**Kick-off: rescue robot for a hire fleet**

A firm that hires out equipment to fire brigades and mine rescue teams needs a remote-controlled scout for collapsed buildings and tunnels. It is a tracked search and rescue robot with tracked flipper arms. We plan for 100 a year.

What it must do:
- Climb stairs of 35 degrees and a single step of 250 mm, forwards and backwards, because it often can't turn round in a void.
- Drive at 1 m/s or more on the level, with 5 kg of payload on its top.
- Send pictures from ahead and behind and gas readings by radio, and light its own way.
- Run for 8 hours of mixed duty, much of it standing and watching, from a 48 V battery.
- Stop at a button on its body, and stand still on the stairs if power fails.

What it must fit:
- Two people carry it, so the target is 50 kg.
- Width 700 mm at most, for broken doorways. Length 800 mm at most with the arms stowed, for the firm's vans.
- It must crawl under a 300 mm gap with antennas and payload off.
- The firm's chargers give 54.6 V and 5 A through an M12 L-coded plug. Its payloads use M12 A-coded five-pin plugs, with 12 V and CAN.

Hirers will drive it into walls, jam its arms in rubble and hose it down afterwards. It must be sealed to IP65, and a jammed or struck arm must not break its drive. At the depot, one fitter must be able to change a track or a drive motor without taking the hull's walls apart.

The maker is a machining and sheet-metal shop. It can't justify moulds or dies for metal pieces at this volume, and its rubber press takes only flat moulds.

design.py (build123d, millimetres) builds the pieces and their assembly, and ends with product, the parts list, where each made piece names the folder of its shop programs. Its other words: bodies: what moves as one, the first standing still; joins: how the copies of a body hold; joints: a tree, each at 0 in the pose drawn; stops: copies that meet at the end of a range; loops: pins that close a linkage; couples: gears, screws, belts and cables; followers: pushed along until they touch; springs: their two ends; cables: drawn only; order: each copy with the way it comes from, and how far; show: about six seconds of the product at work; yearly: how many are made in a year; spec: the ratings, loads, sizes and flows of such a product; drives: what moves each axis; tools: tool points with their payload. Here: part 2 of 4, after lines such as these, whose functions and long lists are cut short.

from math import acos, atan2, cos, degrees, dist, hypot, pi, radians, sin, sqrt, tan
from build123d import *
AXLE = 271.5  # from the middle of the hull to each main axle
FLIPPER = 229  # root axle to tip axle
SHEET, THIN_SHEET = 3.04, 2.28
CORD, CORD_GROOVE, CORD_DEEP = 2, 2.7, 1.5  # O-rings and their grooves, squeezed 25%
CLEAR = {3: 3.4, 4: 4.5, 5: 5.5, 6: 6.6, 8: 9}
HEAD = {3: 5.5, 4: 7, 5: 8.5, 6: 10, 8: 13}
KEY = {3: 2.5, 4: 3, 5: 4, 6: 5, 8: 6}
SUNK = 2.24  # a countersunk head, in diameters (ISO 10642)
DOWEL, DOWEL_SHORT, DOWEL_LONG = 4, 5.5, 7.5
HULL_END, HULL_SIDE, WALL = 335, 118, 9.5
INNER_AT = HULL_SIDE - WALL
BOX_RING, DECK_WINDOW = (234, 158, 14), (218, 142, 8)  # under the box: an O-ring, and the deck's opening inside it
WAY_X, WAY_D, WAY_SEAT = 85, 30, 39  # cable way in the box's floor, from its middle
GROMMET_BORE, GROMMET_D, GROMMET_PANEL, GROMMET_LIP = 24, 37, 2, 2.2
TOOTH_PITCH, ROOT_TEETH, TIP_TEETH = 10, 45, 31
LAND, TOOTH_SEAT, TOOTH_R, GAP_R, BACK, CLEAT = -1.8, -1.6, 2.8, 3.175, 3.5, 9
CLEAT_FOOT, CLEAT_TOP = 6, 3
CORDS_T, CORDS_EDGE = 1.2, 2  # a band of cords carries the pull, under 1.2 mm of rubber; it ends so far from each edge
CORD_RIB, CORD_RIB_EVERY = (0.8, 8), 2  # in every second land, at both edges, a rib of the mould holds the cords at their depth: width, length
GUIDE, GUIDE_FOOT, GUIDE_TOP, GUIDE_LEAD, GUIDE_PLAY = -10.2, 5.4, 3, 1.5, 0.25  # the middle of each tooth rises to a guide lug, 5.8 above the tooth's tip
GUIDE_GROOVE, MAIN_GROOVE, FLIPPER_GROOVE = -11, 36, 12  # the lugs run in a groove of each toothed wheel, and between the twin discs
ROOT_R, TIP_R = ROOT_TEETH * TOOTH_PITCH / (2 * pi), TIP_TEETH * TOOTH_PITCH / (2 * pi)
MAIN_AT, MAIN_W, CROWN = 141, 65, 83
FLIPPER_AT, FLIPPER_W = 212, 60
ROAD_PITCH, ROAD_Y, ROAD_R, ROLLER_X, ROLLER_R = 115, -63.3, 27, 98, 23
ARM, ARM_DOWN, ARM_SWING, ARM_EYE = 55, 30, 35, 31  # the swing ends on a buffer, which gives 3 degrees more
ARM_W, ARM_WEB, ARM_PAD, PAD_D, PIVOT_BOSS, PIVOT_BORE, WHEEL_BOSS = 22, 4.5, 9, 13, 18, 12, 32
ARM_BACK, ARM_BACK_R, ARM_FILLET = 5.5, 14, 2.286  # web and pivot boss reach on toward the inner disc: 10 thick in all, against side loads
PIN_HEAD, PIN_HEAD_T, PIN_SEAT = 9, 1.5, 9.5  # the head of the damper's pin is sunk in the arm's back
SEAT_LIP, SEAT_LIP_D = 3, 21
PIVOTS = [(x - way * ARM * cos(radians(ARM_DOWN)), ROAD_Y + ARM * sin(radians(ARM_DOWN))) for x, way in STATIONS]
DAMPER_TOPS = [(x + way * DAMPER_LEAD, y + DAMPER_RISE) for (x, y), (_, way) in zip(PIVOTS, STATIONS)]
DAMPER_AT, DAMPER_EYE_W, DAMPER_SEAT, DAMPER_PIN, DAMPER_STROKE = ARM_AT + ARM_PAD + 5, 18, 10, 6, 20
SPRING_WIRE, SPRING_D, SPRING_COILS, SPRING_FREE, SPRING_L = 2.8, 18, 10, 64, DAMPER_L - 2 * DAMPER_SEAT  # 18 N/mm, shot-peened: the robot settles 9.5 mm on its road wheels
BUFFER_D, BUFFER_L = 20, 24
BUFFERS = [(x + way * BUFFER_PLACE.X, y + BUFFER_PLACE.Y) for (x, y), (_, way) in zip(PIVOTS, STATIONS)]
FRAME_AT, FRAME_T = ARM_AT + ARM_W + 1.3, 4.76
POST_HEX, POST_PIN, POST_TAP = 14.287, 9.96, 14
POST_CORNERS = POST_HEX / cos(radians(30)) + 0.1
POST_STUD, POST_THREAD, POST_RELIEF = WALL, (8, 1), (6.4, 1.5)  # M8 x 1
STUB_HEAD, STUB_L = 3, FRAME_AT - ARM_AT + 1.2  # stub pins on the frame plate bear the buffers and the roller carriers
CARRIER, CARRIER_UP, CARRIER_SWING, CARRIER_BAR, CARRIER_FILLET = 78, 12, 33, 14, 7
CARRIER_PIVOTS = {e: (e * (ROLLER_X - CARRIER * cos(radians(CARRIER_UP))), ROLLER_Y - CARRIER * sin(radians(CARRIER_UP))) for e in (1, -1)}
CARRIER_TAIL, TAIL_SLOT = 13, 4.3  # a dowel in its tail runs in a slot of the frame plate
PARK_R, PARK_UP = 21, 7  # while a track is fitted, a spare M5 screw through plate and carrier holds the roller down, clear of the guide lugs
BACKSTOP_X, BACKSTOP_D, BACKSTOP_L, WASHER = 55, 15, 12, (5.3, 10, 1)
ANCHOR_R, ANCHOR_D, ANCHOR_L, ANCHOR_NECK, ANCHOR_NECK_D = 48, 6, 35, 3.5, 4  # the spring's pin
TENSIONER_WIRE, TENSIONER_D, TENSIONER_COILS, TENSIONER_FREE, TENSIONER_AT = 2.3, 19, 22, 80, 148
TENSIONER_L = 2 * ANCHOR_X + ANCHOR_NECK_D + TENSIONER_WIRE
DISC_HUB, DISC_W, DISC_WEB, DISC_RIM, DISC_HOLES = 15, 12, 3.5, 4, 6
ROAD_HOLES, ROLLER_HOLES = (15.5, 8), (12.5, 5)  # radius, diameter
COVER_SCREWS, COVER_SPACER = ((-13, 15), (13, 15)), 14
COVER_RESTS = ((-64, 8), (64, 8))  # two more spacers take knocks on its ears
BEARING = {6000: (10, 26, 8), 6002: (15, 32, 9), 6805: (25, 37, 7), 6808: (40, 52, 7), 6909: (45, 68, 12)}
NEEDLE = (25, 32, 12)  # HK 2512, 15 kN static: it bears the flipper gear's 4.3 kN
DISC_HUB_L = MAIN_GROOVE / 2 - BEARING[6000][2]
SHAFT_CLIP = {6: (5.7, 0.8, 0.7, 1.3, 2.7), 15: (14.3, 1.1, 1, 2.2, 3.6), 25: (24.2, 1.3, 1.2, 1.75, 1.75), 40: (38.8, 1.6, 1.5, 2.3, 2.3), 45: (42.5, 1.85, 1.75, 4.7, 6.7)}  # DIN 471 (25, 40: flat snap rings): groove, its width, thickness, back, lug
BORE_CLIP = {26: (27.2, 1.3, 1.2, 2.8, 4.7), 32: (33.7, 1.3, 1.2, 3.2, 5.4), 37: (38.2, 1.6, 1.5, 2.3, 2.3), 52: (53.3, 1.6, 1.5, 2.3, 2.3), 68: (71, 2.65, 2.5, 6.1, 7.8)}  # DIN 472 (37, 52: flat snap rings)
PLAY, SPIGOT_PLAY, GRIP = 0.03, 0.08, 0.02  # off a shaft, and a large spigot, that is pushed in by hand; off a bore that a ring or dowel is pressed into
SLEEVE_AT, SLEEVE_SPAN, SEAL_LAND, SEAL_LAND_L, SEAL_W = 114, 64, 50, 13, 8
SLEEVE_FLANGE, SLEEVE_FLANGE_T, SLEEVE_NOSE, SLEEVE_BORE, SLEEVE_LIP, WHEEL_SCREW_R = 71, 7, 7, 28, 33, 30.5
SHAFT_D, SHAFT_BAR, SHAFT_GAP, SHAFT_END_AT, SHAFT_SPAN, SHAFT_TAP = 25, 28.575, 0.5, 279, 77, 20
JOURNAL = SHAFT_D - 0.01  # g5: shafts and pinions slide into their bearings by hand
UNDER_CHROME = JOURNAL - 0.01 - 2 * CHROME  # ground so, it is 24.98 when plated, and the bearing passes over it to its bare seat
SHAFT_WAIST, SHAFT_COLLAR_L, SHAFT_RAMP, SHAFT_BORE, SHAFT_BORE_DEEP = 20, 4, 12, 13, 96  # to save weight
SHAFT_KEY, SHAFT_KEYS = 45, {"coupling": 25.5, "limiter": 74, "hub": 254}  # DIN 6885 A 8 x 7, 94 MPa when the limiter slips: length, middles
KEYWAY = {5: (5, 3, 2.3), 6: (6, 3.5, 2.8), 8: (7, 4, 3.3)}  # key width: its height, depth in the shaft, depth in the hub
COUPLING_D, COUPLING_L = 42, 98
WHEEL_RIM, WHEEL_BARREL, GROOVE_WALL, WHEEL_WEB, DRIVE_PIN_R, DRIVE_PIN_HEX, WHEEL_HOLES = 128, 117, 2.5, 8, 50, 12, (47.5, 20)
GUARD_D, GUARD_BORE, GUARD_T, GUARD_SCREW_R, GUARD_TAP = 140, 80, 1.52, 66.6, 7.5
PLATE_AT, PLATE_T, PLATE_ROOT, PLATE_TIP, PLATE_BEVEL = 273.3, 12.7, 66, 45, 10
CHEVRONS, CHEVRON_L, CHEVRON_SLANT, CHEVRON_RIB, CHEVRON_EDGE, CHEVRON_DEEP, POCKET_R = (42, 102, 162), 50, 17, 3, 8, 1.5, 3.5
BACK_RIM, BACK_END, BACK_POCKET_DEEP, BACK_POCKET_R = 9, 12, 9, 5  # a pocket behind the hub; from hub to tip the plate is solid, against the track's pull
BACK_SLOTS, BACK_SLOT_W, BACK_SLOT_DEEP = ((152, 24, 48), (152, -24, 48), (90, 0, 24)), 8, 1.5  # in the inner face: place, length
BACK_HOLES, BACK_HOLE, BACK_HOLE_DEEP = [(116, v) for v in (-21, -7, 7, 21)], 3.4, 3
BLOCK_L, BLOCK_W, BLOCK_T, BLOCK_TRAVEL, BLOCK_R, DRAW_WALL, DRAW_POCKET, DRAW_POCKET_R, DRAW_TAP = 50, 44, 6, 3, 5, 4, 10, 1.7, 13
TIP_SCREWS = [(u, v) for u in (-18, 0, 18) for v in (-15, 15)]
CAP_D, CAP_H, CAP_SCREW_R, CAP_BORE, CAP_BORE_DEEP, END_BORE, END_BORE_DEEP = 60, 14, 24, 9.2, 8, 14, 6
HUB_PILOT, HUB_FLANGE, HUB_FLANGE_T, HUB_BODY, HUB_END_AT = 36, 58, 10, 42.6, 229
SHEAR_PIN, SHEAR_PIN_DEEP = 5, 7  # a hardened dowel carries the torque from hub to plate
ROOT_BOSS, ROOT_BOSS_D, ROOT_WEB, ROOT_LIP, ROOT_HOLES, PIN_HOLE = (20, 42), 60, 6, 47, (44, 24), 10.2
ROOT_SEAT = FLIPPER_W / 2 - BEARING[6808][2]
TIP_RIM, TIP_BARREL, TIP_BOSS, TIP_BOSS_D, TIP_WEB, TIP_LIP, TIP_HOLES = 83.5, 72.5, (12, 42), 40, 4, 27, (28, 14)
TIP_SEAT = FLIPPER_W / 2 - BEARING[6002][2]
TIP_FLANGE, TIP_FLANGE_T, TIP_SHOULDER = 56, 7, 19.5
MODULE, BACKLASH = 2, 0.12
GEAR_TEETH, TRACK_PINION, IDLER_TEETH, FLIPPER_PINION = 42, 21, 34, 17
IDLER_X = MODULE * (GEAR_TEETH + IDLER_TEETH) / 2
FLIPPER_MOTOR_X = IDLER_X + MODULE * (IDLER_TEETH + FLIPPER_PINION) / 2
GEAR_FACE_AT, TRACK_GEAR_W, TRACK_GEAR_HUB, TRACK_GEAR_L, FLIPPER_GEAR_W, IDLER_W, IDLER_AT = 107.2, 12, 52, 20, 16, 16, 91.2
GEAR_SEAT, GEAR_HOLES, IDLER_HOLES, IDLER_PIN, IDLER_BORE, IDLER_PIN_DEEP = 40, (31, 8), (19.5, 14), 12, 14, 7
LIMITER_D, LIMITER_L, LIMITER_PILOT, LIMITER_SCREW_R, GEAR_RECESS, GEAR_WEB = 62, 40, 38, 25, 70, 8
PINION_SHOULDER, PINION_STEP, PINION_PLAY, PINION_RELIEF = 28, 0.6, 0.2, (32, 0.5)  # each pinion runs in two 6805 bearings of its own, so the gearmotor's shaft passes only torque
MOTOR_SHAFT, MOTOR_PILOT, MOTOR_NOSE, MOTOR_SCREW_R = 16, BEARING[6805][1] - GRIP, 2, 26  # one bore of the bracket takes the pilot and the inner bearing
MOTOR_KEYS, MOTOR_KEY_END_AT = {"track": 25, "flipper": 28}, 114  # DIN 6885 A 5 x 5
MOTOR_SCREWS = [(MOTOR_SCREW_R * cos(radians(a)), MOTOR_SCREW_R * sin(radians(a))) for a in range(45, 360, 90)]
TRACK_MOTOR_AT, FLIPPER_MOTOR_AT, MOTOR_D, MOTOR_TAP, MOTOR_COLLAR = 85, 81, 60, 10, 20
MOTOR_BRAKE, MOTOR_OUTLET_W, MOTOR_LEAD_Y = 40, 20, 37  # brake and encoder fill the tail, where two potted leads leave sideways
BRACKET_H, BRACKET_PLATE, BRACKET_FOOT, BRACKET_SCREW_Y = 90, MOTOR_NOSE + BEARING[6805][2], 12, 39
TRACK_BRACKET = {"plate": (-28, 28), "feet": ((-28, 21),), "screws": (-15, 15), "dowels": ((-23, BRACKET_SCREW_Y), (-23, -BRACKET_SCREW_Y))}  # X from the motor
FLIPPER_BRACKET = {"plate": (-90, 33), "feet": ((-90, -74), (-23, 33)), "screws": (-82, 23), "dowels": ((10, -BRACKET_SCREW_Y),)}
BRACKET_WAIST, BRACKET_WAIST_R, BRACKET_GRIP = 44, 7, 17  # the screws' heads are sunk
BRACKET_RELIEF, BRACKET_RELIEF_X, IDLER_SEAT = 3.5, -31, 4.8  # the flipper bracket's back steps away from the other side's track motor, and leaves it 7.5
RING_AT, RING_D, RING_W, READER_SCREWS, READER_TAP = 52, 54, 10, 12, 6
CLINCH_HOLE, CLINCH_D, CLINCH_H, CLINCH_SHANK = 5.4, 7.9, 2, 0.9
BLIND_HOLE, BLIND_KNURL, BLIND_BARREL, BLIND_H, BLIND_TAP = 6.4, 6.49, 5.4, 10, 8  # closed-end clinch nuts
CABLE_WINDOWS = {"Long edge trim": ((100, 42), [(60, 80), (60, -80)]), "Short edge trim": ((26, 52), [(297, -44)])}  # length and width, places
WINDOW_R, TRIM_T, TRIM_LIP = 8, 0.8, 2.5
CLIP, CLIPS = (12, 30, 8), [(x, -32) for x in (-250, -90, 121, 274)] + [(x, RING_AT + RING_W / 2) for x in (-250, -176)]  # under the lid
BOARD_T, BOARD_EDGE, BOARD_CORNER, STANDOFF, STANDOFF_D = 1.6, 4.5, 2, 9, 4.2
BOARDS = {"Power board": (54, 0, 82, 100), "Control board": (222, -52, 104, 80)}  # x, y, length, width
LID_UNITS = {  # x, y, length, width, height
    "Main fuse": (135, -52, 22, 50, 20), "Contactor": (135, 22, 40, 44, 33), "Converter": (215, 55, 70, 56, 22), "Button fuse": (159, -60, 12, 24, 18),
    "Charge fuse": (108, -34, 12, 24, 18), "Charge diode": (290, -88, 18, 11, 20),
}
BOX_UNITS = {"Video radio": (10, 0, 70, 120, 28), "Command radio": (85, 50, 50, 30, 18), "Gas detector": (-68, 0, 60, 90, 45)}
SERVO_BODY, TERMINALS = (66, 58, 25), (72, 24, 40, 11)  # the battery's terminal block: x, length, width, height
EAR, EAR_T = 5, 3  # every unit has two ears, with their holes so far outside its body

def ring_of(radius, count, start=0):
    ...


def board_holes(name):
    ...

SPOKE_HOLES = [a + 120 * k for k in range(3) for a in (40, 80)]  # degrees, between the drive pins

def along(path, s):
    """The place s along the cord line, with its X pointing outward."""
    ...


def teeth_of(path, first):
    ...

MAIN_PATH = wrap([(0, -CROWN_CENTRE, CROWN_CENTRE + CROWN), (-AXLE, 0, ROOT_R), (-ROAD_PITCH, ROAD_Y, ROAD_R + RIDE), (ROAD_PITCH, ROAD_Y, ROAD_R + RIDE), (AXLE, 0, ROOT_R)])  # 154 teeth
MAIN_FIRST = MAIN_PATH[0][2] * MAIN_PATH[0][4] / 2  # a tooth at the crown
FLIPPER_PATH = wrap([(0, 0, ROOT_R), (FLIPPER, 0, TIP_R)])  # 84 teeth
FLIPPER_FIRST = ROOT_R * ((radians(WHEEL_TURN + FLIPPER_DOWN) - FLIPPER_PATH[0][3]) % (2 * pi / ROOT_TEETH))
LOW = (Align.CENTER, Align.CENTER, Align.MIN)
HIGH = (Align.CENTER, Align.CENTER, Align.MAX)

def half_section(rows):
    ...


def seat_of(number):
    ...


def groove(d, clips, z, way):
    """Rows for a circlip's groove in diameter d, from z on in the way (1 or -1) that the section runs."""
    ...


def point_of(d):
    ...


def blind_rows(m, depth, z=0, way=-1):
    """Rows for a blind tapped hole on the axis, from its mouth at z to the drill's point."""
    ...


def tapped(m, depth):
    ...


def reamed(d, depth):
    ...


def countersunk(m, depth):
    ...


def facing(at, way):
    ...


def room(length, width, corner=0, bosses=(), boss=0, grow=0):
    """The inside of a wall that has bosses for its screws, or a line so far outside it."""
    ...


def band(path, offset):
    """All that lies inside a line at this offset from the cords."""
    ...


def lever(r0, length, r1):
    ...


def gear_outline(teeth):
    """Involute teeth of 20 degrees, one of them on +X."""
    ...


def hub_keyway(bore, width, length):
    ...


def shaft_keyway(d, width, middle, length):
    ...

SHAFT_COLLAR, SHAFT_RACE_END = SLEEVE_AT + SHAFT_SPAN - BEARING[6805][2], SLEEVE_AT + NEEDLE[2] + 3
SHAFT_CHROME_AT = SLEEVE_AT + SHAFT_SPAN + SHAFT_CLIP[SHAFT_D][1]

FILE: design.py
SHAFT_WAIST_AT = SHAFT_RACE_END + SHAFT_RAMP * (JOURNAL - SHAFT_WAIST) / (SHAFT_BAR - SHAFT_WAIST)
SHAFT_SECTION = [
    (0, SHAFT_BORE_DEEP + point_of(SHAFT_BORE)), (SHAFT_BORE, SHAFT_BORE_DEEP), (SHAFT_BORE, SHAFT_GAP), (JOURNAL, SHAFT_GAP, 1), (JOURNAL, SHAFT_RACE_END), (SHAFT_WAIST, SHAFT_WAIST_AT),
    (SHAFT_WAIST, SHAFT_COLLAR - SHAFT_COLLAR_L - SHAFT_RAMP), (SHAFT_BAR, SHAFT_COLLAR - SHAFT_COLLAR_L), (SHAFT_BAR, SHAFT_COLLAR, 0.3), (JOURNAL, SHAFT_COLLAR),
    *groove(JOURNAL, SHAFT_CLIP, SLEEVE_AT + SHAFT_SPAN, 1)[:3], (UNDER_CHROME, SHAFT_CHROME_AT), (UNDER_CHROME, SHAFT_END_AT, 1), *blind_rows(8, SHAFT_TAP, SHAFT_END_AT),
]


def make_half_shaft():
    with BuildPart() as shaft:
        revolve(half_section(SHAFT_SECTION), Axis.Z)
        for middle in SHAFT_KEYS.values():
            add(shaft_keyway(SHAFT_D, 8, middle, SHAFT_KEY), mode=Mode.SUBTRACT)
    return shaft.part


SHAFT_FIT = SHAFT_D + 0.02  # an H7 bore on the ground shaft
COUPLING_SECTION = [(SHAFT_FIT, -COUPLING_L / 2, 0.5), (COUPLING_D, -COUPLING_L / 2, 0.8), (COUPLING_D, COUPLING_L / 2, 0.8), (SHAFT_FIT, COUPLING_L / 2, 0.5)]


def make_coupling():
    with BuildPart() as coupling:
        revolve(half_section(COUPLING_SECTION), Axis.Z)
        add(Pos(Z=-COUPLING_L / 2) * hub_keyway(SHAFT_D, 8, COUPLING_L), mode=Mode.SUBTRACT)
        with Locations(*(facing((-COUPLING_D / 2, 0, s * SHAFT_KEYS["coupling"]), (-1, 0, 0)) for s in (1, -1))):  # set screws, opposite the keys
            Cylinder(3, COUPLING_D / 2, align=HIGH, mode=Mode.SUBTRACT)
    return coupling.part


def rim_rows(radius, width, gap):
    """The outside of a toothed wheel, with the groove for the track's guide lugs."""
    d, floor = 2 * (radius + LAND), 2 * (radius + GUIDE_GROOVE)
    a, b = (width - gap) / 2, (width + gap) / 2
    return [(d, 0, 0.5), (d, a), (floor, a), (floor, b), (d, b), (d, width, 0.5)]


def tooth_gaps(radius, teeth):
    with BuildSketch() as gaps:
        with PolarLocations(radius + TOOTH_SEAT, teeth):
            Circle(GAP_R)
    return gaps.sketch


MAIN_BARREL, FLIPPER_BARREL = ((width - gap) / 2 - GROOVE_WALL for width, gap in ((MAIN_W, MAIN_GROOVE), (FLIPPER_W, FLIPPER_GROOVE)))  # where the rim steps in under its groove
MAIN_WHEEL_SECTION = [
    (WHEEL_RIM, 0, 0.5), *rim_rows(ROOT_R, MAIN_W, MAIN_GROOVE), (SEAL_LAND, MAIN_W, 0.5), (SEAL_LAND, MAIN_W - WHEEL_WEB, 0.6),
    (SLEEVE_FLANGE + 2, MAIN_W - WHEEL_WEB), (SLEEVE_FLANGE + 2, MAIN_W - POST_STUD), (WHEEL_BARREL, MAIN_W - POST_STUD), (WHEEL_BARREL, MAIN_BARREL), (WHEEL_RIM, MAIN_BARREL),
]
GUARD_SCREWS = ring_of(GUARD_SCREW_R, 3, 180 / ROOT_TEETH)  # each under a tooth


def make_main_wheel():
    with BuildPart() as wheel:
        revolve(half_section(MAIN_WHEEL_SECTION), Axis.Z)
        extrude(tooth_gaps(ROOT_R, ROOT_TEETH), MAIN_W, mode=Mode.SUBTRACT)
        with PolarLocations(WHEEL_SCREW_R, 6):
            Hole(CLEAR[5] / 2)
        with PolarLocations(DRIVE_PIN_R, 3):
            Hole(4)
        with Locations(*(ring_of(WHEEL_HOLES[0], 1, a)[0] for a in SPOKE_HOLES)):
            Hole(WHEEL_HOLES[1] / 2)
        with Locations(*(facing((x, y, 0), (0, 0, -1)) for x, y in GUARD_SCREWS)):
            add(tapped(3, GUARD_TAP), mode=Mode.SUBTRACT)
    return wheel.part


def make_wheel_guard():
    with BuildPart() as guard:
        with BuildSketch():
            Circle(GUARD_D / 2)
            Circle(GUARD_BORE / 2, mode=Mode.SUBTRACT)
            with PolarLocations(53, 4, 8):
                RectangleRounded(13, 28, 3, mode=Mode.SUBTRACT)
            with Locations(*GUARD_SCREWS):
                Circle(CLEAR[3] / 2, mode=Mode.SUBTRACT)
        extrude(amount=GUARD_T)
    return guard.part


def cords(path, width):
    with BuildPart() as loop:
        extrude(band(path, CORDS_T / 2) - band(path, -CORDS_T / 2), width / 2 - CORDS_EDGE, both=True)
    return loop.part


def guide_lug(gap):
    """It tapers on all sides, so that grooves and discs gather it in."""
    wide, lean = gap - 2 * GUIDE_PLAY, (GUIDE_FOOT - GUIDE_TOP) / 2
    with BuildPart() as lug:
        with Locations(Pos(TOOTH_SEAT, 0) * Rot(Z=90)):
            Wedge(GUIDE_FOOT, TOOTH_SEAT - GUIDE, wide, lean, GUIDE_LEAD, GUIDE_FOOT - lean, wide - GUIDE_LEAD, align=(Align.CENTER, Align.MIN, Align.CENTER))
    return lug.part


def track(path, first, width, gap):
    """Z from the middle of the track. The rubber is pressed round its band of cords."""
    teeth, lug, (rib, rib_l) = teeth_of(path, first), guide_lug(gap), CORD_RIB
    with BuildPart() as belt:
        with BuildSketch():
            add(band(path, BACK))
            with Locations(*(along(path, s) for s in teeth[::2])):
                Polygon((BACK - 0.5, -CLEAT_FOOT / 2), (CLEAT, -CLEAT_TOP / 2), (CLEAT, CLEAT_TOP / 2), (BACK - 0.5, CLEAT_FOOT / 2), align=None)
            add(band(path, LAND), mode=Mode.SUBTRACT)
            with Locations(*(along(path, s) * Pos(TOOTH_SEAT, 0) for s in teeth)):
                Circle(TOOTH_R)
        extrude(amount=width / 2, both=True)
        with Locations(*(along(path, s) for s in teeth)):
            add(lug)
        with Locations(*(along(path, s + TOOTH_PITCH / 2) * Pos(-CORDS_T / 2 + GRIP, 0, e * (width - rib_l) / 2) for s in teeth[1::CORD_RIB_EVERY] for e in (1, -1))):
            Box(-LAND, rib, rib_l, align=(Align.MAX, Align.CENTER, Align.CENTER), mode=Mode.SUBTRACT)
        add(cords(path, width), mode=Mode.SUBTRACT)
    return belt.part


def make_main_track():
    return track(MAIN_PATH, MAIN_FIRST, MAIN_W, MAIN_GROOVE)


# ---------------------------------------------------------------- drives
def gear_section(teeth, bore, width, step=None):
    """A step (diameter, z) is a recess in the gear's face, or a hub on it."""
    tip = MODULE * (teeth + 2)
    return [(bore, 0, 0.6), (tip, 0), (tip, width), *([(step[0], width, 0.5), (*step, 0.6), (bore, step[1], 0.6)] if step else [(bore, width, 0.6)])]


def pinion_section(teeth, face):
    """Z from the gearmotor's pilot. A journal and a shoulder stand on each side of the teeth."""
    bore, tip, wide = MOTOR_SHAFT + 0.02, MODULE * (teeth + 2), BEARING[6805][2]
    length, seat = INNER_AT + wide - face - MOTOR_NOSE, wide + PINION_PLAY
    half = [(bore, 0, 0.6), (JOURNAL, 0, 0.5), (JOURNAL, seat), (PINION_SHOULDER, seat), (PINION_SHOULDER, seat + PINION_STEP), (tip, seat + PINION_STEP)]
    return half + [(d, length - z, *edge) for d, z, *edge in half[::-1]]


GEARS = {  # teeth, section, key width, holes, their diameter
    "track_gear": (GEAR_TEETH, gear_section(GEAR_TEETH, GEAR_SEAT + 0.02, TRACK_GEAR_W, (TRACK_GEAR_HUB, TRACK_GEAR_L)), 6, ring_of(GEAR_HOLES[0], 8, 22.5), GEAR_HOLES[1]),
    "track_pinion": (TRACK_PINION, pinion_section(TRACK_PINION, TRACK_MOTOR_AT), 5, [], 0),
    "flipper_gear": (GEAR_TEETH, gear_section(GEAR_TEETH, LIMITER_PILOT + 0.02, FLIPPER_GEAR_W, (GEAR_RECESS, GEAR_WEB)), 0, ring_of(LIMITER_SCREW_R, 6, 30), CLEAR[6]),
    "idler_gear": (IDLER_TEETH, gear_section(IDLER_TEETH, IDLER_BORE, IDLER_W), 0, ring_of(IDLER_HOLES[0], 6), IDLER_HOLES[1]),
    "flipper_pinion": (FLIPPER_PINION, pinion_section(FLIPPER_PINION, FLIPPER_MOTOR_AT), 5, [], 0),
}


def gear(name):
    teeth, section, key, holes, hole = GEARS[name]
    bore, length = section[0][0], max(z for _, z, *_ in section)
    with BuildPart() as wheel:
        extrude(gear_outline(teeth), length)
        revolve(half_section([(d + (d > MODULE * teeth), *rest) for d, *rest in section]), Axis.Z, mode=Mode.INTERSECT)
        if key:
            add(hub_keyway(round(bore), key, length), mode=Mode.SUBTRACT)
        if holes:
            with Locations(*holes):
                Hole(hole / 2)
    return wheel.part


def make_track_gear():
    return gear("track_gear")


def make_track_pinion():
    return gear("track_pinion")


def make_flipper_gear():
    return gear("flipper_gear")


def make_idler_gear():
    return gear("idler_gear")


def make_flipper_pinion():
    return gear("flipper_pinion")


def bracket(sizes, height, idler=None):
    """A plate for the gearmotor's face, on feet that stand on the hull side; the gears run between them."""
    x0, x1 = sizes["plate"]
    with BuildPart() as plate:
        with BuildSketch():
            with Locations(((x0 + x1) / 2, 0)):
                RectangleRounded(x1 - x0, BRACKET_H, 3)
            Circle(MOTOR_PILOT / 2, mode=Mode.SUBTRACT)
            for (_, a), (b, _) in zip(sizes["feet"], sizes["feet"][1:]):
                with Locations(*(((a + b) / 2, s * (BRACKET_H + BRACKET_WAIST) / 2) for s in (1, -1))):
                    RectangleRounded(b - a - 2, BRACKET_H, BRACKET_WAIST_R, mode=Mode.SUBTRACT)
        extrude(amount=BRACKET_PLATE)
        if idler:
            with Locations((idler, 0, BRACKET_PLATE)):
                Cylinder((IDLER_PIN - GRIP) / 2, IDLER_SEAT, align=HIGH, mode=Mode.SUBTRACT)
        with BuildSketch():
            for a, b in sizes["feet"]:
                with Locations(*(((a + b) / 2, s * (BRACKET_H - BRACKET_FOOT) / 2) for s in (1, -1))):
                    RectangleRounded(b - a, BRACKET_FOOT, 3)
        extrude(amount=height)
        if idler:
            with Locations((BRACKET_RELIEF_X, 0)):
                Box(x1 - x0, BRACKET_H, BRACKET_RELIEF, align=(Align.MAX, Align.CENTER, Align.MIN), mode=Mode.SUBTRACT)
        with Locations(*(facing((x, s * BRACKET_SCREW_Y, 0), (0, 0, -1)) for x in sizes["screws"] for s in (1, -1))):
            CounterBoreHole(CLEAR[5] / 2, CAP_BORE / 2, height - BRACKET_GRIP)
        with Locations(*((x, y, BRACKET_PLATE) for x, y in MOTOR_SCREWS)):
            add(countersunk(5, BRACKET_PLATE), mode=Mode.SUBTRACT)
        with Locations(*((x, y, height) for x, y in sizes["dowels"])):
            add(reamed(DOWEL + GRIP, DOWEL_LONG), mode=Mode.SUBTRACT)
    return plate.part


def make_track_bracket():
    return bracket(TRACK_BRACKET, INNER_AT - TRACK_MOTOR_AT)


def make_flipper_bracket():
    return bracket(FLIPPER_BRACKET, INNER_AT - FLIPPER_MOTOR_AT, IDLER_X - FLIPPER_MOTOR_X)


# ---------------------------------------------------------------- flipper
def make_flipper_track():
    return track(FLIPPER_PATH, FLIPPER_FIRST, FLIPPER_W, FLIPPER_GROOVE)


def flat_half(u):
    """Half the width of the plate's flat face, u from the root axle."""
    return PLATE_ROOT - PLATE_BEVEL - (PLATE_ROOT - PLATE_TIP) * u / FLIPPER


RECESS_L, RECESS_W = BLOCK_L + 2 * BLOCK_TRAVEL, BLOCK_W + 0.3
DRAW_HEAD = FLIPPER + RECESS_L / 2 + DRAW_WALL


def make_flipper_plate():
    last = FLIPPER - RECESS_L / 2 - CHEVRON_EDGE
    with BuildPart() as plate:
        extrude(lever(PLATE_ROOT, FLIPPER, PLATE_TIP), PLATE_T)
        chamfer(plate.edges().group_by(Axis.Z)[-1], PLATE_BEVEL)
        with BuildSketch(Plane.XY.offset(PLATE_T)) as chevrons:
            for u in CHEVRONS:
                end = min(u + CHEVRON_L, last)
                points = [(u, flat_half(u) - CHEVRON_EDGE), (u + CHEVRON_SLANT, CHEVRON_RIB), (min(end + CHEVRON_SLANT, last), CHEVRON_RIB), (end, flat_half(end) - CHEVRON_EDGE)]
                Polygon(*points, align=None)
                Polygon(*[(x, -y) for x, y in points[::-1]], align=None)
            fillet(chevrons.vertices(), POCKET_R)
        extrude(amount=-CHEVRON_DEEP, mode=Mode.SUBTRACT)
        with BuildSketch() as back:
            add(lever(PLATE_ROOT - BACK_RIM, FLIPPER, PLATE_TIP - BACK_RIM))
            Circle(HUB_FLANGE / 2 + 1, mode=Mode.SUBTRACT)
            with Locations((BACK_END, 0)):
                Rectangle(2 * FLIPPER, 2 * PLATE_ROOT, align=(Align.MIN, Align.CENTER), mode=Mode.SUBTRACT)
            fillet([v for v in back.vertices() if abs(v.X - BACK_END) < 0.01], BACK_POCKET_R)
        extrude(amount=BACK_POCKET_DEEP, mode=Mode.SUBTRACT)
        with BuildSketch():
            for u, v, length in BACK_SLOTS:
                with Locations((u, v)):
                    SlotOverall(length, BACK_SLOT_W)
        extrude(amount=BACK_SLOT_DEEP, mode=Mode.SUBTRACT)
        with Locations(*BACK_HOLES):
            Cylinder(BACK_HOLE / 2, BACK_HOLE_DEEP, align=LOW, mode=Mode.SUBTRACT)
        with BuildSketch(Plane.XY.offset(PLATE_T)):  # the tension block slides here, drawn by a screw from the tip
            with Locations((FLIPPER, 0)):
                RectangleRounded(RECESS_L, RECESS_W, POCKET_R)
                Rectangle(RECESS_L, CLEAR[3], align=(Align.MIN, Align.CENTER))
            with Locations((DRAW_HEAD, 0)):
                RectangleRounded(PLATE_TIP, DRAW_POCKET, DRAW_POCKET_R, align=(Align.MIN, Align.CENTER))
        extrude(amount=-BLOCK_T, mode=Mode.SUBTRACT)
        with BuildSketch():
            Circle(HUB_PILOT / 2)
            with PolarLocations(CAP_SCREW_R, 6, 30):
                Circle(CLEAR[5] / 2)
            with Locations((-CAP_SCREW_R, 0)):
                Circle((SHEAR_PIN + GRIP) / 2)
            with Locations(*((FLIPPER + u, v) for u, v in TIP_SCREWS)):
                SlotCenterToCenter(2 * BLOCK_TRAVEL, 4.8)
        extrude(amount=PLATE_T, mode=Mode.SUBTRACT)
    return plate.part


def make_tension_block():
    with BuildPart() as block:
        with BuildSketch():
            RectangleRounded(BLOCK_L, BLOCK_W, BLOCK_R)
        extrude(amount=BLOCK_T)
        with Locations(*((u, v, BLOCK_T) for u, v in TIP_SCREWS)):
            add(countersunk(4, BLOCK_T), mode=Mode.SUBTRACT)
        with Locations(facing((BLOCK_L / 2, 0, BLOCK_T / 2), (1, 0, 0))):
            add(tapped(3, DRAW_TAP), mode=Mode.SUBTRACT)
    return block.part


CAP_SPIGOT = PLATE_AT + PLATE_T - SHAFT_END_AT
CAP_SECTION = [
    (CLEAR[8], -CAP_SPIGOT), (HUB_PILOT - 0.1, -CAP_SPIGOT, 0.6), (HUB_PILOT - 0.1, 0), (CAP_D, 0, 0.3), (CAP_D, CAP_H, 1.5), (END_BORE, CAP_H, 0.5), (END_BORE, END_BORE_DEEP), (CLEAR[8], END_BORE_DEEP),
]


def make_hub_cap():
    with BuildPart() as cap:
        revolve(half_section(CAP_SECTION), Axis.Z)
        with Locations((0, 0, CAP_H)):
            with PolarLocations(CAP_SCREW_R, 6, 30):
                CounterBoreHole(CLEAR[5] / 2, CAP_BORE / 2, CAP_BORE_DEEP)
    return cap.part


def hub_section():
    """Z from the plate's inner face"""
    seat, _, wide = BEARING[6808]
    first, end, nose = FLIPPER_AT + ROOT_SEAT - PLATE_AT, HUB_END_AT - PLATE_AT, SHAFT_END_AT - PLATE_AT - 0.7
    return [
        (SHAFT_FIT, end, 0.6), (seat, end, 0.8), *groove(seat, SHAFT_CLIP, first, -1)[::-1], (seat, first + 2 * wide), (HUB_BODY, first + 2 * wide), (HUB_BODY, -HUB_FLANGE_T),
        (HUB_FLANGE, -HUB_FLANGE_T, 0.5), (HUB_FLANGE, 0, 0.5), (HUB_PILOT - SPIGOT_PLAY, 0), (HUB_PILOT - SPIGOT_PLAY, nose, 0.6), (SHAFT_FIT, nose, 0.6),
    ]


def make_flipper_hub():
    with BuildPart() as hub:
        revolve(half_section(hub_section()), Axis.Z)
        add(Pos(Z=HUB_END_AT - PLATE_AT) * hub_keyway(SHAFT_D, 8, FLIPPER_W), mode=Mode.SUBTRACT)
        with PolarLocations(CAP_SCREW_R, 6, 30):
            Hole(2.5)
        add(Pos(-CAP_SCREW_R, 0) * reamed(SHEAR_PIN - GRIP, SHEAR_PIN_DEEP), mode=Mode.SUBTRACT)
    return hub.part


def root_section():
    (low, high), bore = ROOT_BOSS, seat_of(6808)
    return [
        (WHEEL_RIM, 0, 0.5), *rim_rows(ROOT_R, FLIPPER_W, FLIPPER_GROOVE), (WHEEL_RIM, FLIPPER_W, 0.5), (WHEEL_RIM, high), (bore, high, 0.5), *groove(bore, BORE_CLIP, FLIPPER_W - ROOT_SEAT, 1)[::-1],
        (bore, ROOT_SEAT), (ROOT_LIP, ROOT_SEAT), (ROOT_LIP, low), (WHEEL_RIM, low),
    ]


def make_root_pulley():
    with BuildPart() as pulley:
        revolve(half_section(root_section()), Axis.Z)
        extrude(tooth_gaps(ROOT_R, ROOT_TEETH), FLIPPER_W, mode=Mode.SUBTRACT)
        with BuildSketch(Plane.XY.offset(ROOT_BOSS[0] + ROOT_WEB)):
            Circle(WHEEL_BARREL / 2)
            Circle(ROOT_BOSS_D / 2, mode=Mode.SUBTRACT)
        extrude(amount=FLIPPER_W, mode=Mode.SUBTRACT)
        with PolarLocations(DRIVE_PIN_R, 3):
            Hole(PIN_HOLE / 2)
        with Locations(*(ring_of(ROOT_HOLES[0], 1, a)[0] for a in SPOKE_HOLES)):
            Hole(ROOT_HOLES[1] / 2)
    return pulley.part


def tip_section():
    (low, high), bore = TIP_BOSS, seat_of(6002)
    return [
        (TIP_RIM, 0, 1), *rim_rows(TIP_R, FLIPPER_W, FLIPPER_GROOVE), (TIP_RIM, FLIPPER_W, 0.5), (TIP_RIM, high), (TIP_LIP, high), (TIP_LIP, FLIPPER_W - TIP_SEAT), (bore, FLIPPER_W - TIP_SEAT),
        *groove(bore, BORE_CLIP, TIP_SEAT, -1), (bore, low, 0.8), (TIP_RIM, low),
    ]


def make_tip_wheel():
    with BuildPart() as wheel:
        revolve(half_section(tip_section()), Axis.Z)
        extrude(tooth_gaps(TIP_R, TIP_TEETH), FLIPPER_W, mode=Mode.SUBTRACT)
        for d, depth in ((TIP_RIM, FLIPPER_BARREL), (TIP_BARREL, TIP_BOSS[1] - TIP_WEB)):
            with BuildSketch():
                Circle(d / 2)
                Circle(TIP_BOSS_D / 2, mode=Mode.SUBTRACT)
            extrude(amount=depth, mode=Mode.SUBTRACT)
        with PolarLocations(TIP_HOLES[0], 4):
            Hole(TIP_HOLES[1] / 2)
    return wheel.part


def tip_axle_section():
    """Z from the plate's inner face"""
    seat, _, wide = BEARING[6002]
    first = FLIPPER_AT + TIP_SEAT - PLATE_AT
    return [
        (0, first - 4), (seat, first - 4, 0.8), *groove(seat, SHAFT_CLIP, first, -1)[::-1], (seat, first + 2 * wide), (TIP_SHOULDER, first + 2 * wide), (TIP_SHOULDER, -TIP_FLANGE_T),
        (TIP_FLANGE, -TIP_FLANGE_T, 0.5), (TIP_FLANGE, 0, 0.5), (0, 0),
    ]


def make_tip_axle():
    with BuildPart() as axle:
        revolve(half_section(tip_axle_section()), Axis.Z)
        with Locations(*TIP_SCREWS):
            Hole(2)
    return axle.part

# ---------------------------------------------------------------- suspension
POSTS = {  # length of the hexagon, length of the pin, and whether the pin's end is tapped
    "pivot_post": (FRAME_AT - STUB_L - ARM_BACK - HULL_SIDE, STUB_L + ARM_BACK, True),
    "damper_post": (DAMPER_AT - DAMPER_EYE_W / 2 - 0.2 - HULL_SIDE, FRAME_AT - DAMPER_AT + DAMPER_EYE_W / 2 + 0.2, True),
    "drive_pin": (DRIVE_PIN_HEX, FLIPPER_AT + ROOT_BOSS[0] + ROOT_WEB + 2 - MAIN_AT - MAIN_W - DRIVE_PIN_HEX, False),
}


def post_section(name):
    """Turned from hexagon bar: a stud with its relief, the hexagon, and a pin."""
    body, pin, is_tapped = POSTS[name]
    neck, relief = POST_RELIEF
    return [
        (0, -POST_STUD), (POST_THREAD[0], -POST_STUD, 0.6), (POST_THREAD[0], -relief), (neck, -relief), (neck, 0), (POST_CORNERS, 0), (POST_CORNERS, body), (POST_PIN, body), (POST_PIN, body + pin, 0.6),
        *(blind_rows(5, POST_TAP, body + pin) if is_tapped else [(0, body + pin)]),
    ]


def post(name):
    with BuildPart() as pin:
        with BuildSketch(Plane.XY.offset(-POST_STUD)):
            RegularPolygon(POST_HEX / 2, 6, major_radius=False)
        extrude(amount=POST_STUD + sum(POSTS[name][:2]))
        revolve(half_section(post_section(name)), Axis.Z, mode=Mode.INTERSECT)
    return pin.part


def make_pivot_post():
    return post("pivot_post")


def make_damper_post():
    return post("damper_post")


def make_drive_pin():
    return post("drive_pin")


STUB_SECTION = [(0, -STUB_HEAD), (POST_CORNERS, -STUB_HEAD), (POST_CORNERS, 0), (POST_PIN, 0), (POST_PIN, STUB_L, 0.4), *blind_rows(5, POST_TAP, STUB_L)]


def make_stub_pin():
    with BuildPart() as pin:
        with BuildSketch(Plane.XY.offset(-STUB_HEAD)):
            RegularPolygon(POST_HEX / 2, 6, major_radius=False)
        extrude(amount=STUB_HEAD + STUB_L)
        revolve(half_section(STUB_SECTION), Axis.Z, mode=Mode.INTERSECT)
    return pin.part


def wheel_seat(height):
    """The room for a wheel's two bearings and their circlip"""
    bore, wide = seat_of(6000), BEARING[6000][2]
    rows = [(0, 0), (SEAT_LIP_D, 0), (SEAT_LIP_D, SEAT_LIP), (bore, SEAT_LIP), *groove(bore, BORE_CLIP, SEAT_LIP + 2 * wide, 1), (bore, height), (0, height)]
    return Solid.revolve(half_section(rows), 360, Axis.Z)


def make_swing_arm():
    with BuildPart() as arm:
        Cylinder(PIVOT_BOSS, ARM_WEB, align=LOW)
        Cylinder(PIVOT_BOSS / 2, ARM_W, align=LOW)
        fillet(arm.edges().filter_by(GeomType.CIRCLE).group_by(Axis.Z)[1].sort_by(SortBy.RADIUS)[0], ARM_FILLET)
        extrude(lever(PIVOT_BOSS / 2, ARM, WHEEL_BOSS / 2), ARM_W, mode=Mode.INTERSECT)
        extrude(lever(PIVOT_BOSS / 2, ARM, WHEEL_BOSS / 2), ARM_WEB)
        extrude(lever(PIVOT_BOSS / 2, ARM, ARM_BACK_R), -ARM_BACK)
        with BuildSketch() as pad:  # for the damper's lower eye
            with Locations(((ARM_EYE + ARM) / 2, 0)):
                SlotCenterToCenter(ARM - ARM_EYE, PAD_D)
            with Locations((ARM, 0)):
                Circle(WHEEL_BOSS / 2)
            fillet([v for v in pad.vertices() if ARM_EYE + 1 < v.X < ARM and abs(v.Y) > 1], POCKET_R)
        extrude(amount=ARM_PAD)
        with Locations((ARM, 0)):
            Cylinder(WHEEL_BOSS / 2, ARM_W, align=LOW)
            add(wheel_seat(ARM_W), mode=Mode.SUBTRACT)
            Hole(SEAT_LIP_D / 2)
        Hole(PIVOT_BORE / 2)
        with Locations(facing((ARM_EYE, 0, -ARM_BACK), (0, 0, -1))):
            CounterBoreHole((DAMPER_PIN - GRIP) / 2, PIN_SEAT / 2, PIN_HEAD_T)
    return arm.part


def make_roller_carrier():
    with BuildPart() as carrier:
        with BuildSketch() as outline:
            add(lever(CARRIER_BAR / 2, CARRIER + CARRIER_TAIL, CARRIER_BAR / 2))
            Circle(WHEEL_BOSS / 2)
            with Locations((CARRIER, 0)):
                Circle(PIVOT_BOSS / 2)
            fillet([v for v in outline.vertices() if 0 < v.X < CARRIER + PIVOT_BOSS / 2], CARRIER_FILLET)
        extrude(amount=ARM_W)
        add(wheel_seat(ARM_W), mode=Mode.SUBTRACT)
        for x, d in ((CARRIER, PIVOT_BORE), (CARRIER - ANCHOR_R, ANCHOR_D - GRIP), (CARRIER - PARK_R, CLEAR[5])):
            with Locations((x, 0)):
                Hole(d / 2)
        add(Pos(CARRIER + CARRIER_TAIL, 0, ARM_W) * reamed(DOWEL - GRIP, DOWEL_LONG), mode=Mode.SUBTRACT)
    return carrier.part


BACKSTOP_SECTION = [(5, 0), (BACKSTOP_D, 0, 0.5), (BACKSTOP_D, BACKSTOP_L, 0.5), (5, BACKSTOP_L)]


def make_backstop():
    with BuildPart() as stop:
        revolve(half_section(BACKSTOP_SECTION), Axis.Z)
    return stop.part


def backstop_at(end, up):
    """Where a backstop touches a carrier that stands so many degrees up."""
    x, y = CARRIER_PIVOTS[1]
    return end * BACKSTOP_X, y + (BACKSTOP_X - x) * tan(radians(up)) - (CARRIER_BAR + BACKSTOP_D) / 2 / cos(radians(up))


def disc_section(radius):
    bore, face, floor = BEARING[6000][0] + 0.02, DISC_HUB_L + DISC_W, DISC_HUB_L + DISC_WEB
    return [(bore, 0, 0.3), (DISC_HUB, 0), (DISC_HUB, DISC_HUB_L), (2 * radius, DISC_HUB_L, 0.5), (2 * radius, face, 1), (2 * (radius - DISC_RIM), face, 1), (2 * (radius - DISC_RIM), floor), (bore, floor)]


def disc(radius, holes):
    with BuildPart() as wheel:
        revolve(half_section(disc_section(radius)), Axis.Z)
        with PolarLocations(holes[0], DISC_HOLES):
            Hole(holes[1] / 2)
    return wheel.part


def make_road_wheel_disc():
    return disc(ROAD_R, ROAD_HOLES)


def make_roller_disc():
    return disc(ROLLER_R, ROLLER_HOLES)


def coil(d, wire, length):
    with BuildPart() as spring:
        Cylinder(d / 2, length, align=LOW)
        Hole(d / 2 - wire)
    return spring.part


def make_wheel_spring():
    return coil(SPRING_D, SPRING_WIRE, SPRING_L)


def make_tensioner_spring():
    return coil(TENSIONER_D, TENSIONER_WIRE, TENSIONER_L)


FRAME_OUTLINE = [(14, -16), (21, -3), (32, -3), (38, -47), (78, -47), (78, -22), (86, -10), (110, -16), (131, -16), (131, 4), (114, 20), (88, 28), (80, 38), (80, 59), (46, 59), (36, 47)]  # one half


def make_frame_plate():
    top = CARRIER_UP + CARRIER_SWING
    with BuildPart() as frame:
        with BuildSketch() as outline:
            Polygon(*FRAME_OUTLINE, *[(-x, y) for x, y in FRAME_OUTLINE[::-1]], align=None)
            fillet(outline.vertices(), 6)
            with Locations(CARRIER_PIVOTS[1]):
                with PolarLocations(PARK_R, 1, PARK_UP):
                    park = Circle(CLEAR[5] / 2, mode=Mode.SUBTRACT)
            tail = SlotArc(Edge.make_circle(CARRIER_TAIL, Plane((*CARRIER_PIVOTS[1], 0)), 180 + PARK_UP, 180 + top), TAIL_SLOT, mode=Mode.SUBTRACT)  # its end stops the rising carrier
            slide = SlotCenterPoint((Vector(backstop_at(1, PARK_UP)) + backstop_at(1, top)) / 2, backstop_at(1, top), CLEAR[5], mode=Mode.SUBTRACT)
            mirror([park, tail, slide], Plane.YZ, mode=Mode.SUBTRACT)
            with Locations(*PIVOTS, *DAMPER_TOPS, *COVER_SCREWS, *COVER_RESTS, *CARRIER_PIVOTS.values()):
                Circle(CLEAR[5] / 2, mode=Mode.SUBTRACT)
        extrude(amount=FRAME_T)
        with Locations(*((x, y, FRAME_T) for x, y in BUFFERS)):
            add(countersunk(5, FRAME_T), mode=Mode.SUBTRACT)
    return frame.part


COVER_TOP, COVER_FOOT, COVER_NOTCH = (75, 59), ((37, -37), (78, -37)), (32, -1)
COVER_EAR = ((112, -10), (134, -10), (134, 5), (119, 25), (104, 26))
COVER_SCALLOPS = ((91, -18), (83, 36))  # a point on the arc round the road wheel, and on that round the roller


def make_side_cover():
    with BuildPart() as cover:
        with BuildSketch() as outline:
            with BuildLine():
                Polyline((0, COVER_NOTCH[1]), COVER_NOTCH, *COVER_FOOT)
                ThreePointArc(COVER_FOOT[1], COVER_SCALLOPS[0], COVER_EAR[0])
                Polyline(*COVER_EAR)
                ThreePointArc(COVER_EAR[-1], COVER_SCALLOPS[1], COVER_TOP)
                Polyline(COVER_TOP, (0, COVER_TOP[1]), (0, COVER_NOTCH[1]))
            make_face()
            fillet([v for v in outline.vertices() if any(dist((v.X, v.Y), p) < 0.01 for p in (COVER_NOTCH, *COVER_FOOT, *COVER_EAR[1:4], COVER_TOP))], 4)
            mirror(about=Plane.YZ)
            with Locations(*COVER_SCREWS):
                Circle(CLEAR[5] / 2, mode=Mode.SUBTRACT)
        extrude(amount=SHEET)
    return cover.part


# ---------------------------------------------------------------- circuit boards
def board(name):
    with BuildPart() as plate:
        with BuildSketch():
            RectangleRounded(*BOARDS[name][2:], BOARD_CORNER)
            with Locations(*board_holes(name)):
                Circle(1.6, mode=Mode.SUBTRACT)
        extrude(amount=BOARD_T)
    return plate.part


def make_power_board():
    return board("Power board")


def make_control_board():
    return board("Control board")


# ---------------------------------------------------------------- standard parts
def turned(rows):
    with BuildPart() as part:
        revolve(half_section(rows), Axis.Z)
    return part.part


def hexagon(across, z0, z1):
    return Solid.extrude(Face(Wire.make_polygon([(x, y, z0) for x, y in ring_of(across / sqrt(3), 6)])), (0, 0, z1 - z0))


def socket_screw(rows, key, top, deep):
    with BuildPart() as screw:
        revolve(half_section(rows), Axis.Z)
        add(hexagon(key, top - deep, top), mode=Mode.SUBTRACT)
    return screw.part


def make_cap_screw(m, length):
    return socket_screw([(0, -length), (m, -length, 0.1 * m), (m, 0), (HEAD[m], 0), (HEAD[m], m, 0.08 * m), (0, m)], KEY[m], m, 0.55 * m)


def make_button_screw(m, length):
    rows = [(0, -length), (m, -length, 0.1 * m), (m, 0), (1.9 * m, 0), (1.9 * m, 0.08 * m), (1.6 * m, 0.32 * m), (0.9 * m, 0.55 * m), (0, 0.55 * m)]
    return socket_screw(rows, KEY[m] * 0.8, 0.55 * m, 0.33 * m)


def make_countersunk_screw(m, length):
    return socket_screw([(0, -length), (m, -length, 0.1 * m), (m, (1 - SUNK) * m / 2), (SUNK * m, 0), (0, 0)], KEY[m] * 0.8, 0, 0.4 * m)


def make_set_screw(m, length):
    return socket_screw([(0, -length), (m, -length, 0.1 * m), (m, 0), (0, 0)], m / 2, 0, 0.4 * m)


AXLE_SCREW = (10, 40, 8, 13, 2.8, 16, 7, 5)  # ISO 7379: shoulder, its length, thread, its length, neck, head, its height, key


def make_axle_screw():
    d, length, m, thread, neck, head, high, key = AXLE_SCREW
    rows = [(0, -thread), (m, -thread, 0.1 * m), (m, -neck), (0.78 * m, -neck), (0.78 * m, 0), (d - PLAY, 0), (d - PLAY, length), (head, length), (head, length + high, 0.5), (0, length + high)]
    return socket_screw(rows, key, length + high, 0.6 * high)


DAMPER_PIN_AT, DAMPER_PIN_GRIP, DAMPER_PIN_L = PIN_HEAD_T - ARM_BACK, 23, 26


def make_damper_pin():
    return turned([(0, -PIN_HEAD_T), (PIN_HEAD, -PIN_HEAD_T, 0.3), (PIN_HEAD, 0), (DAMPER_PIN, 0), *groove(DAMPER_PIN, SHAFT_CLIP, DAMPER_PIN_GRIP, 1), (DAMPER_PIN, DAMPER_PIN_L, 0.6), (0, DAMPER_PIN_L)])


def make_washer(bore, outside, thick):
    return turned([(bore, 0), (outside, 0), (outside, thick), (bore, thick)])


def make_lock_nut():
    with BuildPart() as nut:
        add(hexagon(13, 0, 6.8))
        revolve(half_section([(0, 0), (15.1, 0, 0.9), (15.1, 6.8, 0.9), (0, 6.8)]), Axis.Z, mode=Mode.INTERSECT)
        revolve(half_section([(0, 6.8), (12.2, 6.8), (12.2, 9.2, 0.9), (0, 9.2)]), Axis.Z)
        Hole(4)
    return nut.part


def make_clinch_nut():
    return turned([(4, -CLINCH_SHANK), (CLINCH_HOLE, -CLINCH_SHANK), (CLINCH_HOLE, 0), (CLINCH_D, 0), (CLINCH_D, CLINCH_H), (4, CLINCH_H)])


def make_blind_nut():
    return turned([(0, BLIND_TAP), (4, BLIND_TAP), (4, -CLINCH_SHANK), (BLIND_KNURL, -CLINCH_SHANK), (BLIND_KNURL, 0), (CLINCH_D, 0), (CLINCH_D, CLINCH_H), (BLIND_BARREL, CLINCH_H), (BLIND_BARREL, BLIND_H, 0.5), (0, BLIND_H)])


def make_anchor_pin():
    """Z from the middle of the neck in which the spring's hook lies."""
    neck, half = ANCHOR_NECK_D, TENSIONER_WIRE / 2 + 0.1
    return turned([(0, -ANCHOR_NECK), (ANCHOR_D, -ANCHOR_NECK, 0.3), (ANCHOR_D, -half), (neck, -half), (neck, half), (ANCHOR_D, half), (ANCHOR_D, ANCHOR_L - ANCHOR_NECK, 0.4), (0, ANCHOR_L - ANCHOR_NECK)])


def make_buffer():
    """As it sits, stretched on its pin."""
    return turned([(POST_PIN, 0), (BUFFER_D, 0, 0.5), (BUFFER_D, BUFFER_L, 0.5), (POST_PIN, BUFFER_L)])


def make_standoff():
    return turned([(3, 0), (STANDOFF_D, 0), (STANDOFF_D, STANDOFF), (3, STANDOFF)])


def make_cover_spacer():
    with BuildPart() as spacer:
        add(hexagon(8, 0, COVER_SPACER))
        Hole(2.5)
    return spacer.part


def make_dowel(d, length):
    return turned([(0, 0), (d, 0, 0.1 * d), (d, length, 0.1 * d), (0, length)])


def make_key(width, length):
    with BuildPart() as key:
        with BuildSketch():
            SlotOverall(length, width)
        extrude(amount=KEYWAY[width][0])
    return key.part


def make_inner_ring(number):
    bore, outside, wide = BEARING[number]
    race = bore + 0.32 * (outside - bore)
    return turned([(bore, 0), (race, 0), (race, wide), (bore, wide)])


def make_outer_ring(number):
    bore, outside, wide = BEARING[number]
    race = bore + 0.32 * (outside - bore) + 0.6
    return turned([(race, 0), (outside, 0, 0.3), (outside, wide, 0.3), (race, wide)])


def make_needle_bearing():
    bore, outside, wide = NEEDLE
    return turned([(bore + 0.03, 0), (outside, 0, 0.5), (outside, wide, 0.5), (bore + 0.03, wide)])


def circlip(sizes, way):
    """Sprung into its groove, with the gap toward -Y; way is 1 on a shaft and -1 in a bore."""
    floor, _, thick, back, lug = sizes
    r, gap = floor / 2, min(0.15 * floor, 6)
    edge, lugs = Pos(0, way * 0.2 * back) * Circle(r + way * 0.8 * back), Pos(0, -r) * Rectangle(gap + 1.5 * lug, r)
    body = edge + (lugs & Circle(r + lug)) - Circle(r) if way > 0 else Circle(r) - (edge - (lugs - Circle(r - lug)))
    with BuildPart() as clip:
        with BuildSketch():
            add(body)
            Rectangle(gap, floor, align=(Align.CENTER, Align.MAX), mode=Mode.SUBTRACT)
        extrude(amount=thick)
    return clip.part


def make_shaft_circlip(d):
    return circlip(SHAFT_CLIP[d], 1)


def make_bore_circlip(d):
    return circlip(BORE_CLIP[d], -1)


def make_shaft_seal(d, outside, wide):
    """Its closed side, with the second lip, lies on z = 0. The sprung lip faces the weather, and grease fills the room between the two."""
    case, heel = d + 0.72 * (outside - d), d + 0.45 * wide
    return turned([(outside, 0, 0.5), (outside, wide, 0.5), (case, wide), (case, 0.28 * wide), (heel + 1, 0.28 * wide), (heel + 1, 0.95 * wide), (heel, 0.95 * wide), (d, 0.72 * wide), (heel, 0.28 * wide), (d, 0.05 * wide), (d, 0)])


def make_o_ring(bore):
    with BuildPart() as ring:
        Torus((bore + CORD) / 2, CORD / 2)
    return ring.part


def make_box_o_ring():
    """As it lies in its groove."""
    with BuildPart() as ring:
        with BuildSketch(Plane.YZ):
            with Locations((BOX_RING[1] / 2, 0)):
                Circle(CORD / 2)
        sweep(path=room(*BOX_RING).wire())
    return ring.part


def make_grommet():
    top, bottom = GROMMET_LIP, -GROMMET_PANEL - GROMMET_LIP
    return turned([(GROMMET_BORE, top, 0.6), (GROMMET_D, top, 1.2), (GROMMET_D, 0), (WAY_D, 0), (WAY_D, -GROMMET_PANEL), (GROMMET_D, -GROMMET_PANEL), (GROMMET_D, bottom, 1.2), (GROMMET_BORE, bottom, 0.6)])


def make_edge_trim(name):
    """A channel of rubber on the edge of a window in the lid."""
    window = (*CABLE_WINDOWS[name][0], WINDOW_R)
    with BuildPart() as trim:
        extrude(room(*window, grow=TRIM_LIP), SHEET / 2 + TRIM_T, both=True)
        extrude(room(*window, grow=2 * TRIM_LIP) - room(*window), SHEET / 2, both=True, mode=Mode.SUBTRACT)
        extrude(room(*window, grow=-TRIM_T), SHEET, both=True, mode=Mode.SUBTRACT)
    return trim.part


def make_cable_clip():
    length, width, height = CLIP
    with BuildPart() as clip:
        Box(length, width, height, align=HIGH)
        with Locations((0, 0, -height / 2 - 0.2)):
            Box(length, width - 3, height - 2.4, mode=Mode.SUBTRACT)
    return clip.part


def make_flanged_bush(bore, length, flange):
    return turned([(bore + 0.03, 1 - length), (bore + 2, 1 - length, 0.4), (bore + 2, 0), (flange, 0), (flange, 1), (bore + 0.03, 1)])


# ---------------------------------------------------------------- bought units of the drives and the suspension
GEARMOTORS = {  # gearbox and its length, length of the motor with its brake and encoder, face
    "track": (60, 44, 118, TRACK_MOTOR_AT),
    "flipper": (62, 77, 104, FLIPPER_MOTOR_AT),
}
MOTOR_STUB = 20


def make_gearmotor(kind):
    box, box_l, motor_l, _ = GEARMOTORS[kind]
    tail, recess = box_l + motor_l, PINION_RELIEF[0]
    rows = [
        (0, -MOTOR_STUB), (MOTOR_COLLAR + 0.1, -MOTOR_STUB), (MOTOR_COLLAR + 0.1, 0), (recess, 0), (recess, MOTOR_NOSE), (MOTOR_PILOT - PLAY, MOTOR_NOSE, 0.4), (MOTOR_PILOT - PLAY, 0), (box, 0, 0.5),
        (box, -box_l, 0.3), (MOTOR_D - 1, -box_l), (MOTOR_D - 1, MOTOR_BRAKE - tail), (MOTOR_D, MOTOR_BRAKE - tail, 0.3), (MOTOR_D, -tail, 1.5), (0, -tail),
    ]
    with BuildPart() as case:
        revolve(half_section(rows), Axis.Z)
        with Locations((0, MOTOR_LEAD_Y - 4, MOTOR_BRAKE / 2 - tail)):  # the outlet of its leads, whose plugs are at the servo drive
            Box(MOTOR_OUTLET_W, 20, 24)
        with Locations(*MOTOR_SCREWS):
            Cylinder(2.5, MOTOR_TAP, align=HIGH, mode=Mode.SUBTRACT)
    return case.part


def motor_key_at(kind):
    return MOTOR_KEY_END_AT - MOTOR_KEYS[kind] / 2 - GEARMOTORS[kind][3]


def make_gearmotor_shaft(kind):
    end = MOTOR_KEY_END_AT - GEARMOTORS[kind][3] + 1.5
    with BuildPart() as shaft:
        revolve(half_section([(0, 0.1 - MOTOR_STUB), (MOTOR_COLLAR, 0.1 - MOTOR_STUB), (MOTOR_COLLAR, 1), (MOTOR_SHAFT, 1), (MOTOR_SHAFT, end, 0.5), (0, end)]), Axis.Z)
        add(shaft_keyway(MOTOR_SHAFT, 5, motor_key_at(kind), MOTOR_KEYS[kind]), mode=Mode.SUBTRACT)
    return shaft.part


LIMITER_HUB, LIMITER_HUB_L, LIMITER_TAP, RING_HUB, RING_HUB_L = 44, 12, 10, 38, 8


def make_torque_limiter():
    """The gear's seat lies on z = 0."""
    neck = LIMITER_HUB_L - LIMITER_L
    rows = [(SHAFT_FIT, -LIMITER_L, 0.5), (LIMITER_HUB, -LIMITER_L, 1), (LIMITER_HUB, neck), (LIMITER_D, neck, 1), (LIMITER_D, 0, 0.5), (LIMITER_PILOT, 0), (LIMITER_PILOT, GEAR_WEB - 2, 0.5), (SHAFT_FIT, GEAR_WEB - 2, 0.5)]
    with BuildPart() as limiter:
        revolve(half_section(rows), Axis.Z)
        add(Pos(Z=-LIMITER_L) * hub_keyway(SHAFT_D, 8, 2 * LIMITER_L), mode=Mode.SUBTRACT)
        with Locations(*ring_of(LIMITER_SCREW_R, 6, 30)):
            Cylinder(3, LIMITER_TAP, align=HIGH, mode=Mode.SUBTRACT)
        with Locations(facing((0, 0, neck - LIMITER_HUB_L / 2), (-1, 0, 0))):
            Cylinder(3, LIMITER_HUB, align=LOW, mode=Mode.SUBTRACT)
    return limiter.part


def make_encoder_ring():
    with BuildPart() as ring:
        revolve(half_section([(SHAFT_FIT, 0, 0.5), (RING_D, 0, 0.5), (RING_D, RING_W, 0.5), (RING_HUB, RING_W), (RING_HUB, RING_W + RING_HUB_L, 0.5), (SHAFT_FIT, RING_W + RING_HUB_L, 0.5)]), Axis.Z)
        with Locations(facing((0, 0, RING_W + RING_HUB_L / 2), (-1, 0, 0))):
            Cylinder(2, RING_HUB, align=LOW, mode=Mode.SUBTRACT)
    return ring.part


def with_ears(length, width, height, ear_length=None):
    """A unit's case, standing on z = 0, with an ear on each side."""
    with BuildPart() as case:
        Box(length, width, height, align=LOW)
        chamfer(case.edges().group_by(Axis.Z)[-1], 1)
        with BuildSketch():
            RectangleRounded(ear_length or min(length, 24), width + 4 * EAR - 1, 3)
            with Locations((0, width / 2 + EAR), (0, -width / 2 - EAR)):
                Circle(CLEAR[3] / 2, mode=Mode.SUBTRACT)
        extrude(amount=EAR_T)
    return case.part


READER = (RING_W + 2, 2 * (READER_SCREWS - EAR), HULL_END - WALL - AXLE - RING_D / 2 - 0.8)


def make_encoder_reader():
    return with_ears(*READER)


def make_servo_drive():
    length, width, height = SERVO_BODY
    return with_ears(width, length, height, width - 8)


def make_unit(name):
    return with_ears(*(LID_UNITS | BOX_UNITS)[name][2:])


DAMPER_D, DAMPER_TUBE_L, DAMPER_ROD, DAMPER_PISTON, DAMPER_TOP_D, DAMPER_END_D, DAMPER_END_W, SPRING_SEAT_D = 12, 44, 4, 3, 16, 12, 9.8, 18
PISTON_AT = DAMPER_TUBE_L - 2 * DAMPER_PISTON  # drawn right out


def make_damper_body():
    """Z from the upper eye toward the lower."""
    floor, bore = PISTON_AT - DAMPER_STROKE, DAMPER_D - 3
    rows = [
        (0, 0), (DAMPER_D, 0), (DAMPER_D, DAMPER_SEAT - 2), (SPRING_SEAT_D, DAMPER_SEAT - 2), (SPRING_SEAT_D, DAMPER_SEAT), (DAMPER_D, DAMPER_SEAT), (DAMPER_D, DAMPER_TUBE_L, 0.5), (DAMPER_ROD + 0.05, DAMPER_TUBE_L),
        (DAMPER_ROD + 0.05, PISTON_AT + DAMPER_PISTON), (bore, PISTON_AT + DAMPER_PISTON), (bore, floor), (0, floor),
    ]
    with BuildPart() as body:
        revolve(half_section(rows), Axis.Z)
        Cylinder(DAMPER_TOP_D / 2 - 0.5, DAMPER_EYE_W, rotation=(0, 90, 0))
        Cylinder(5, 2 * DAMPER_EYE_W, rotation=(0, 90, 0), mode=Mode.SUBTRACT)
    return body.part
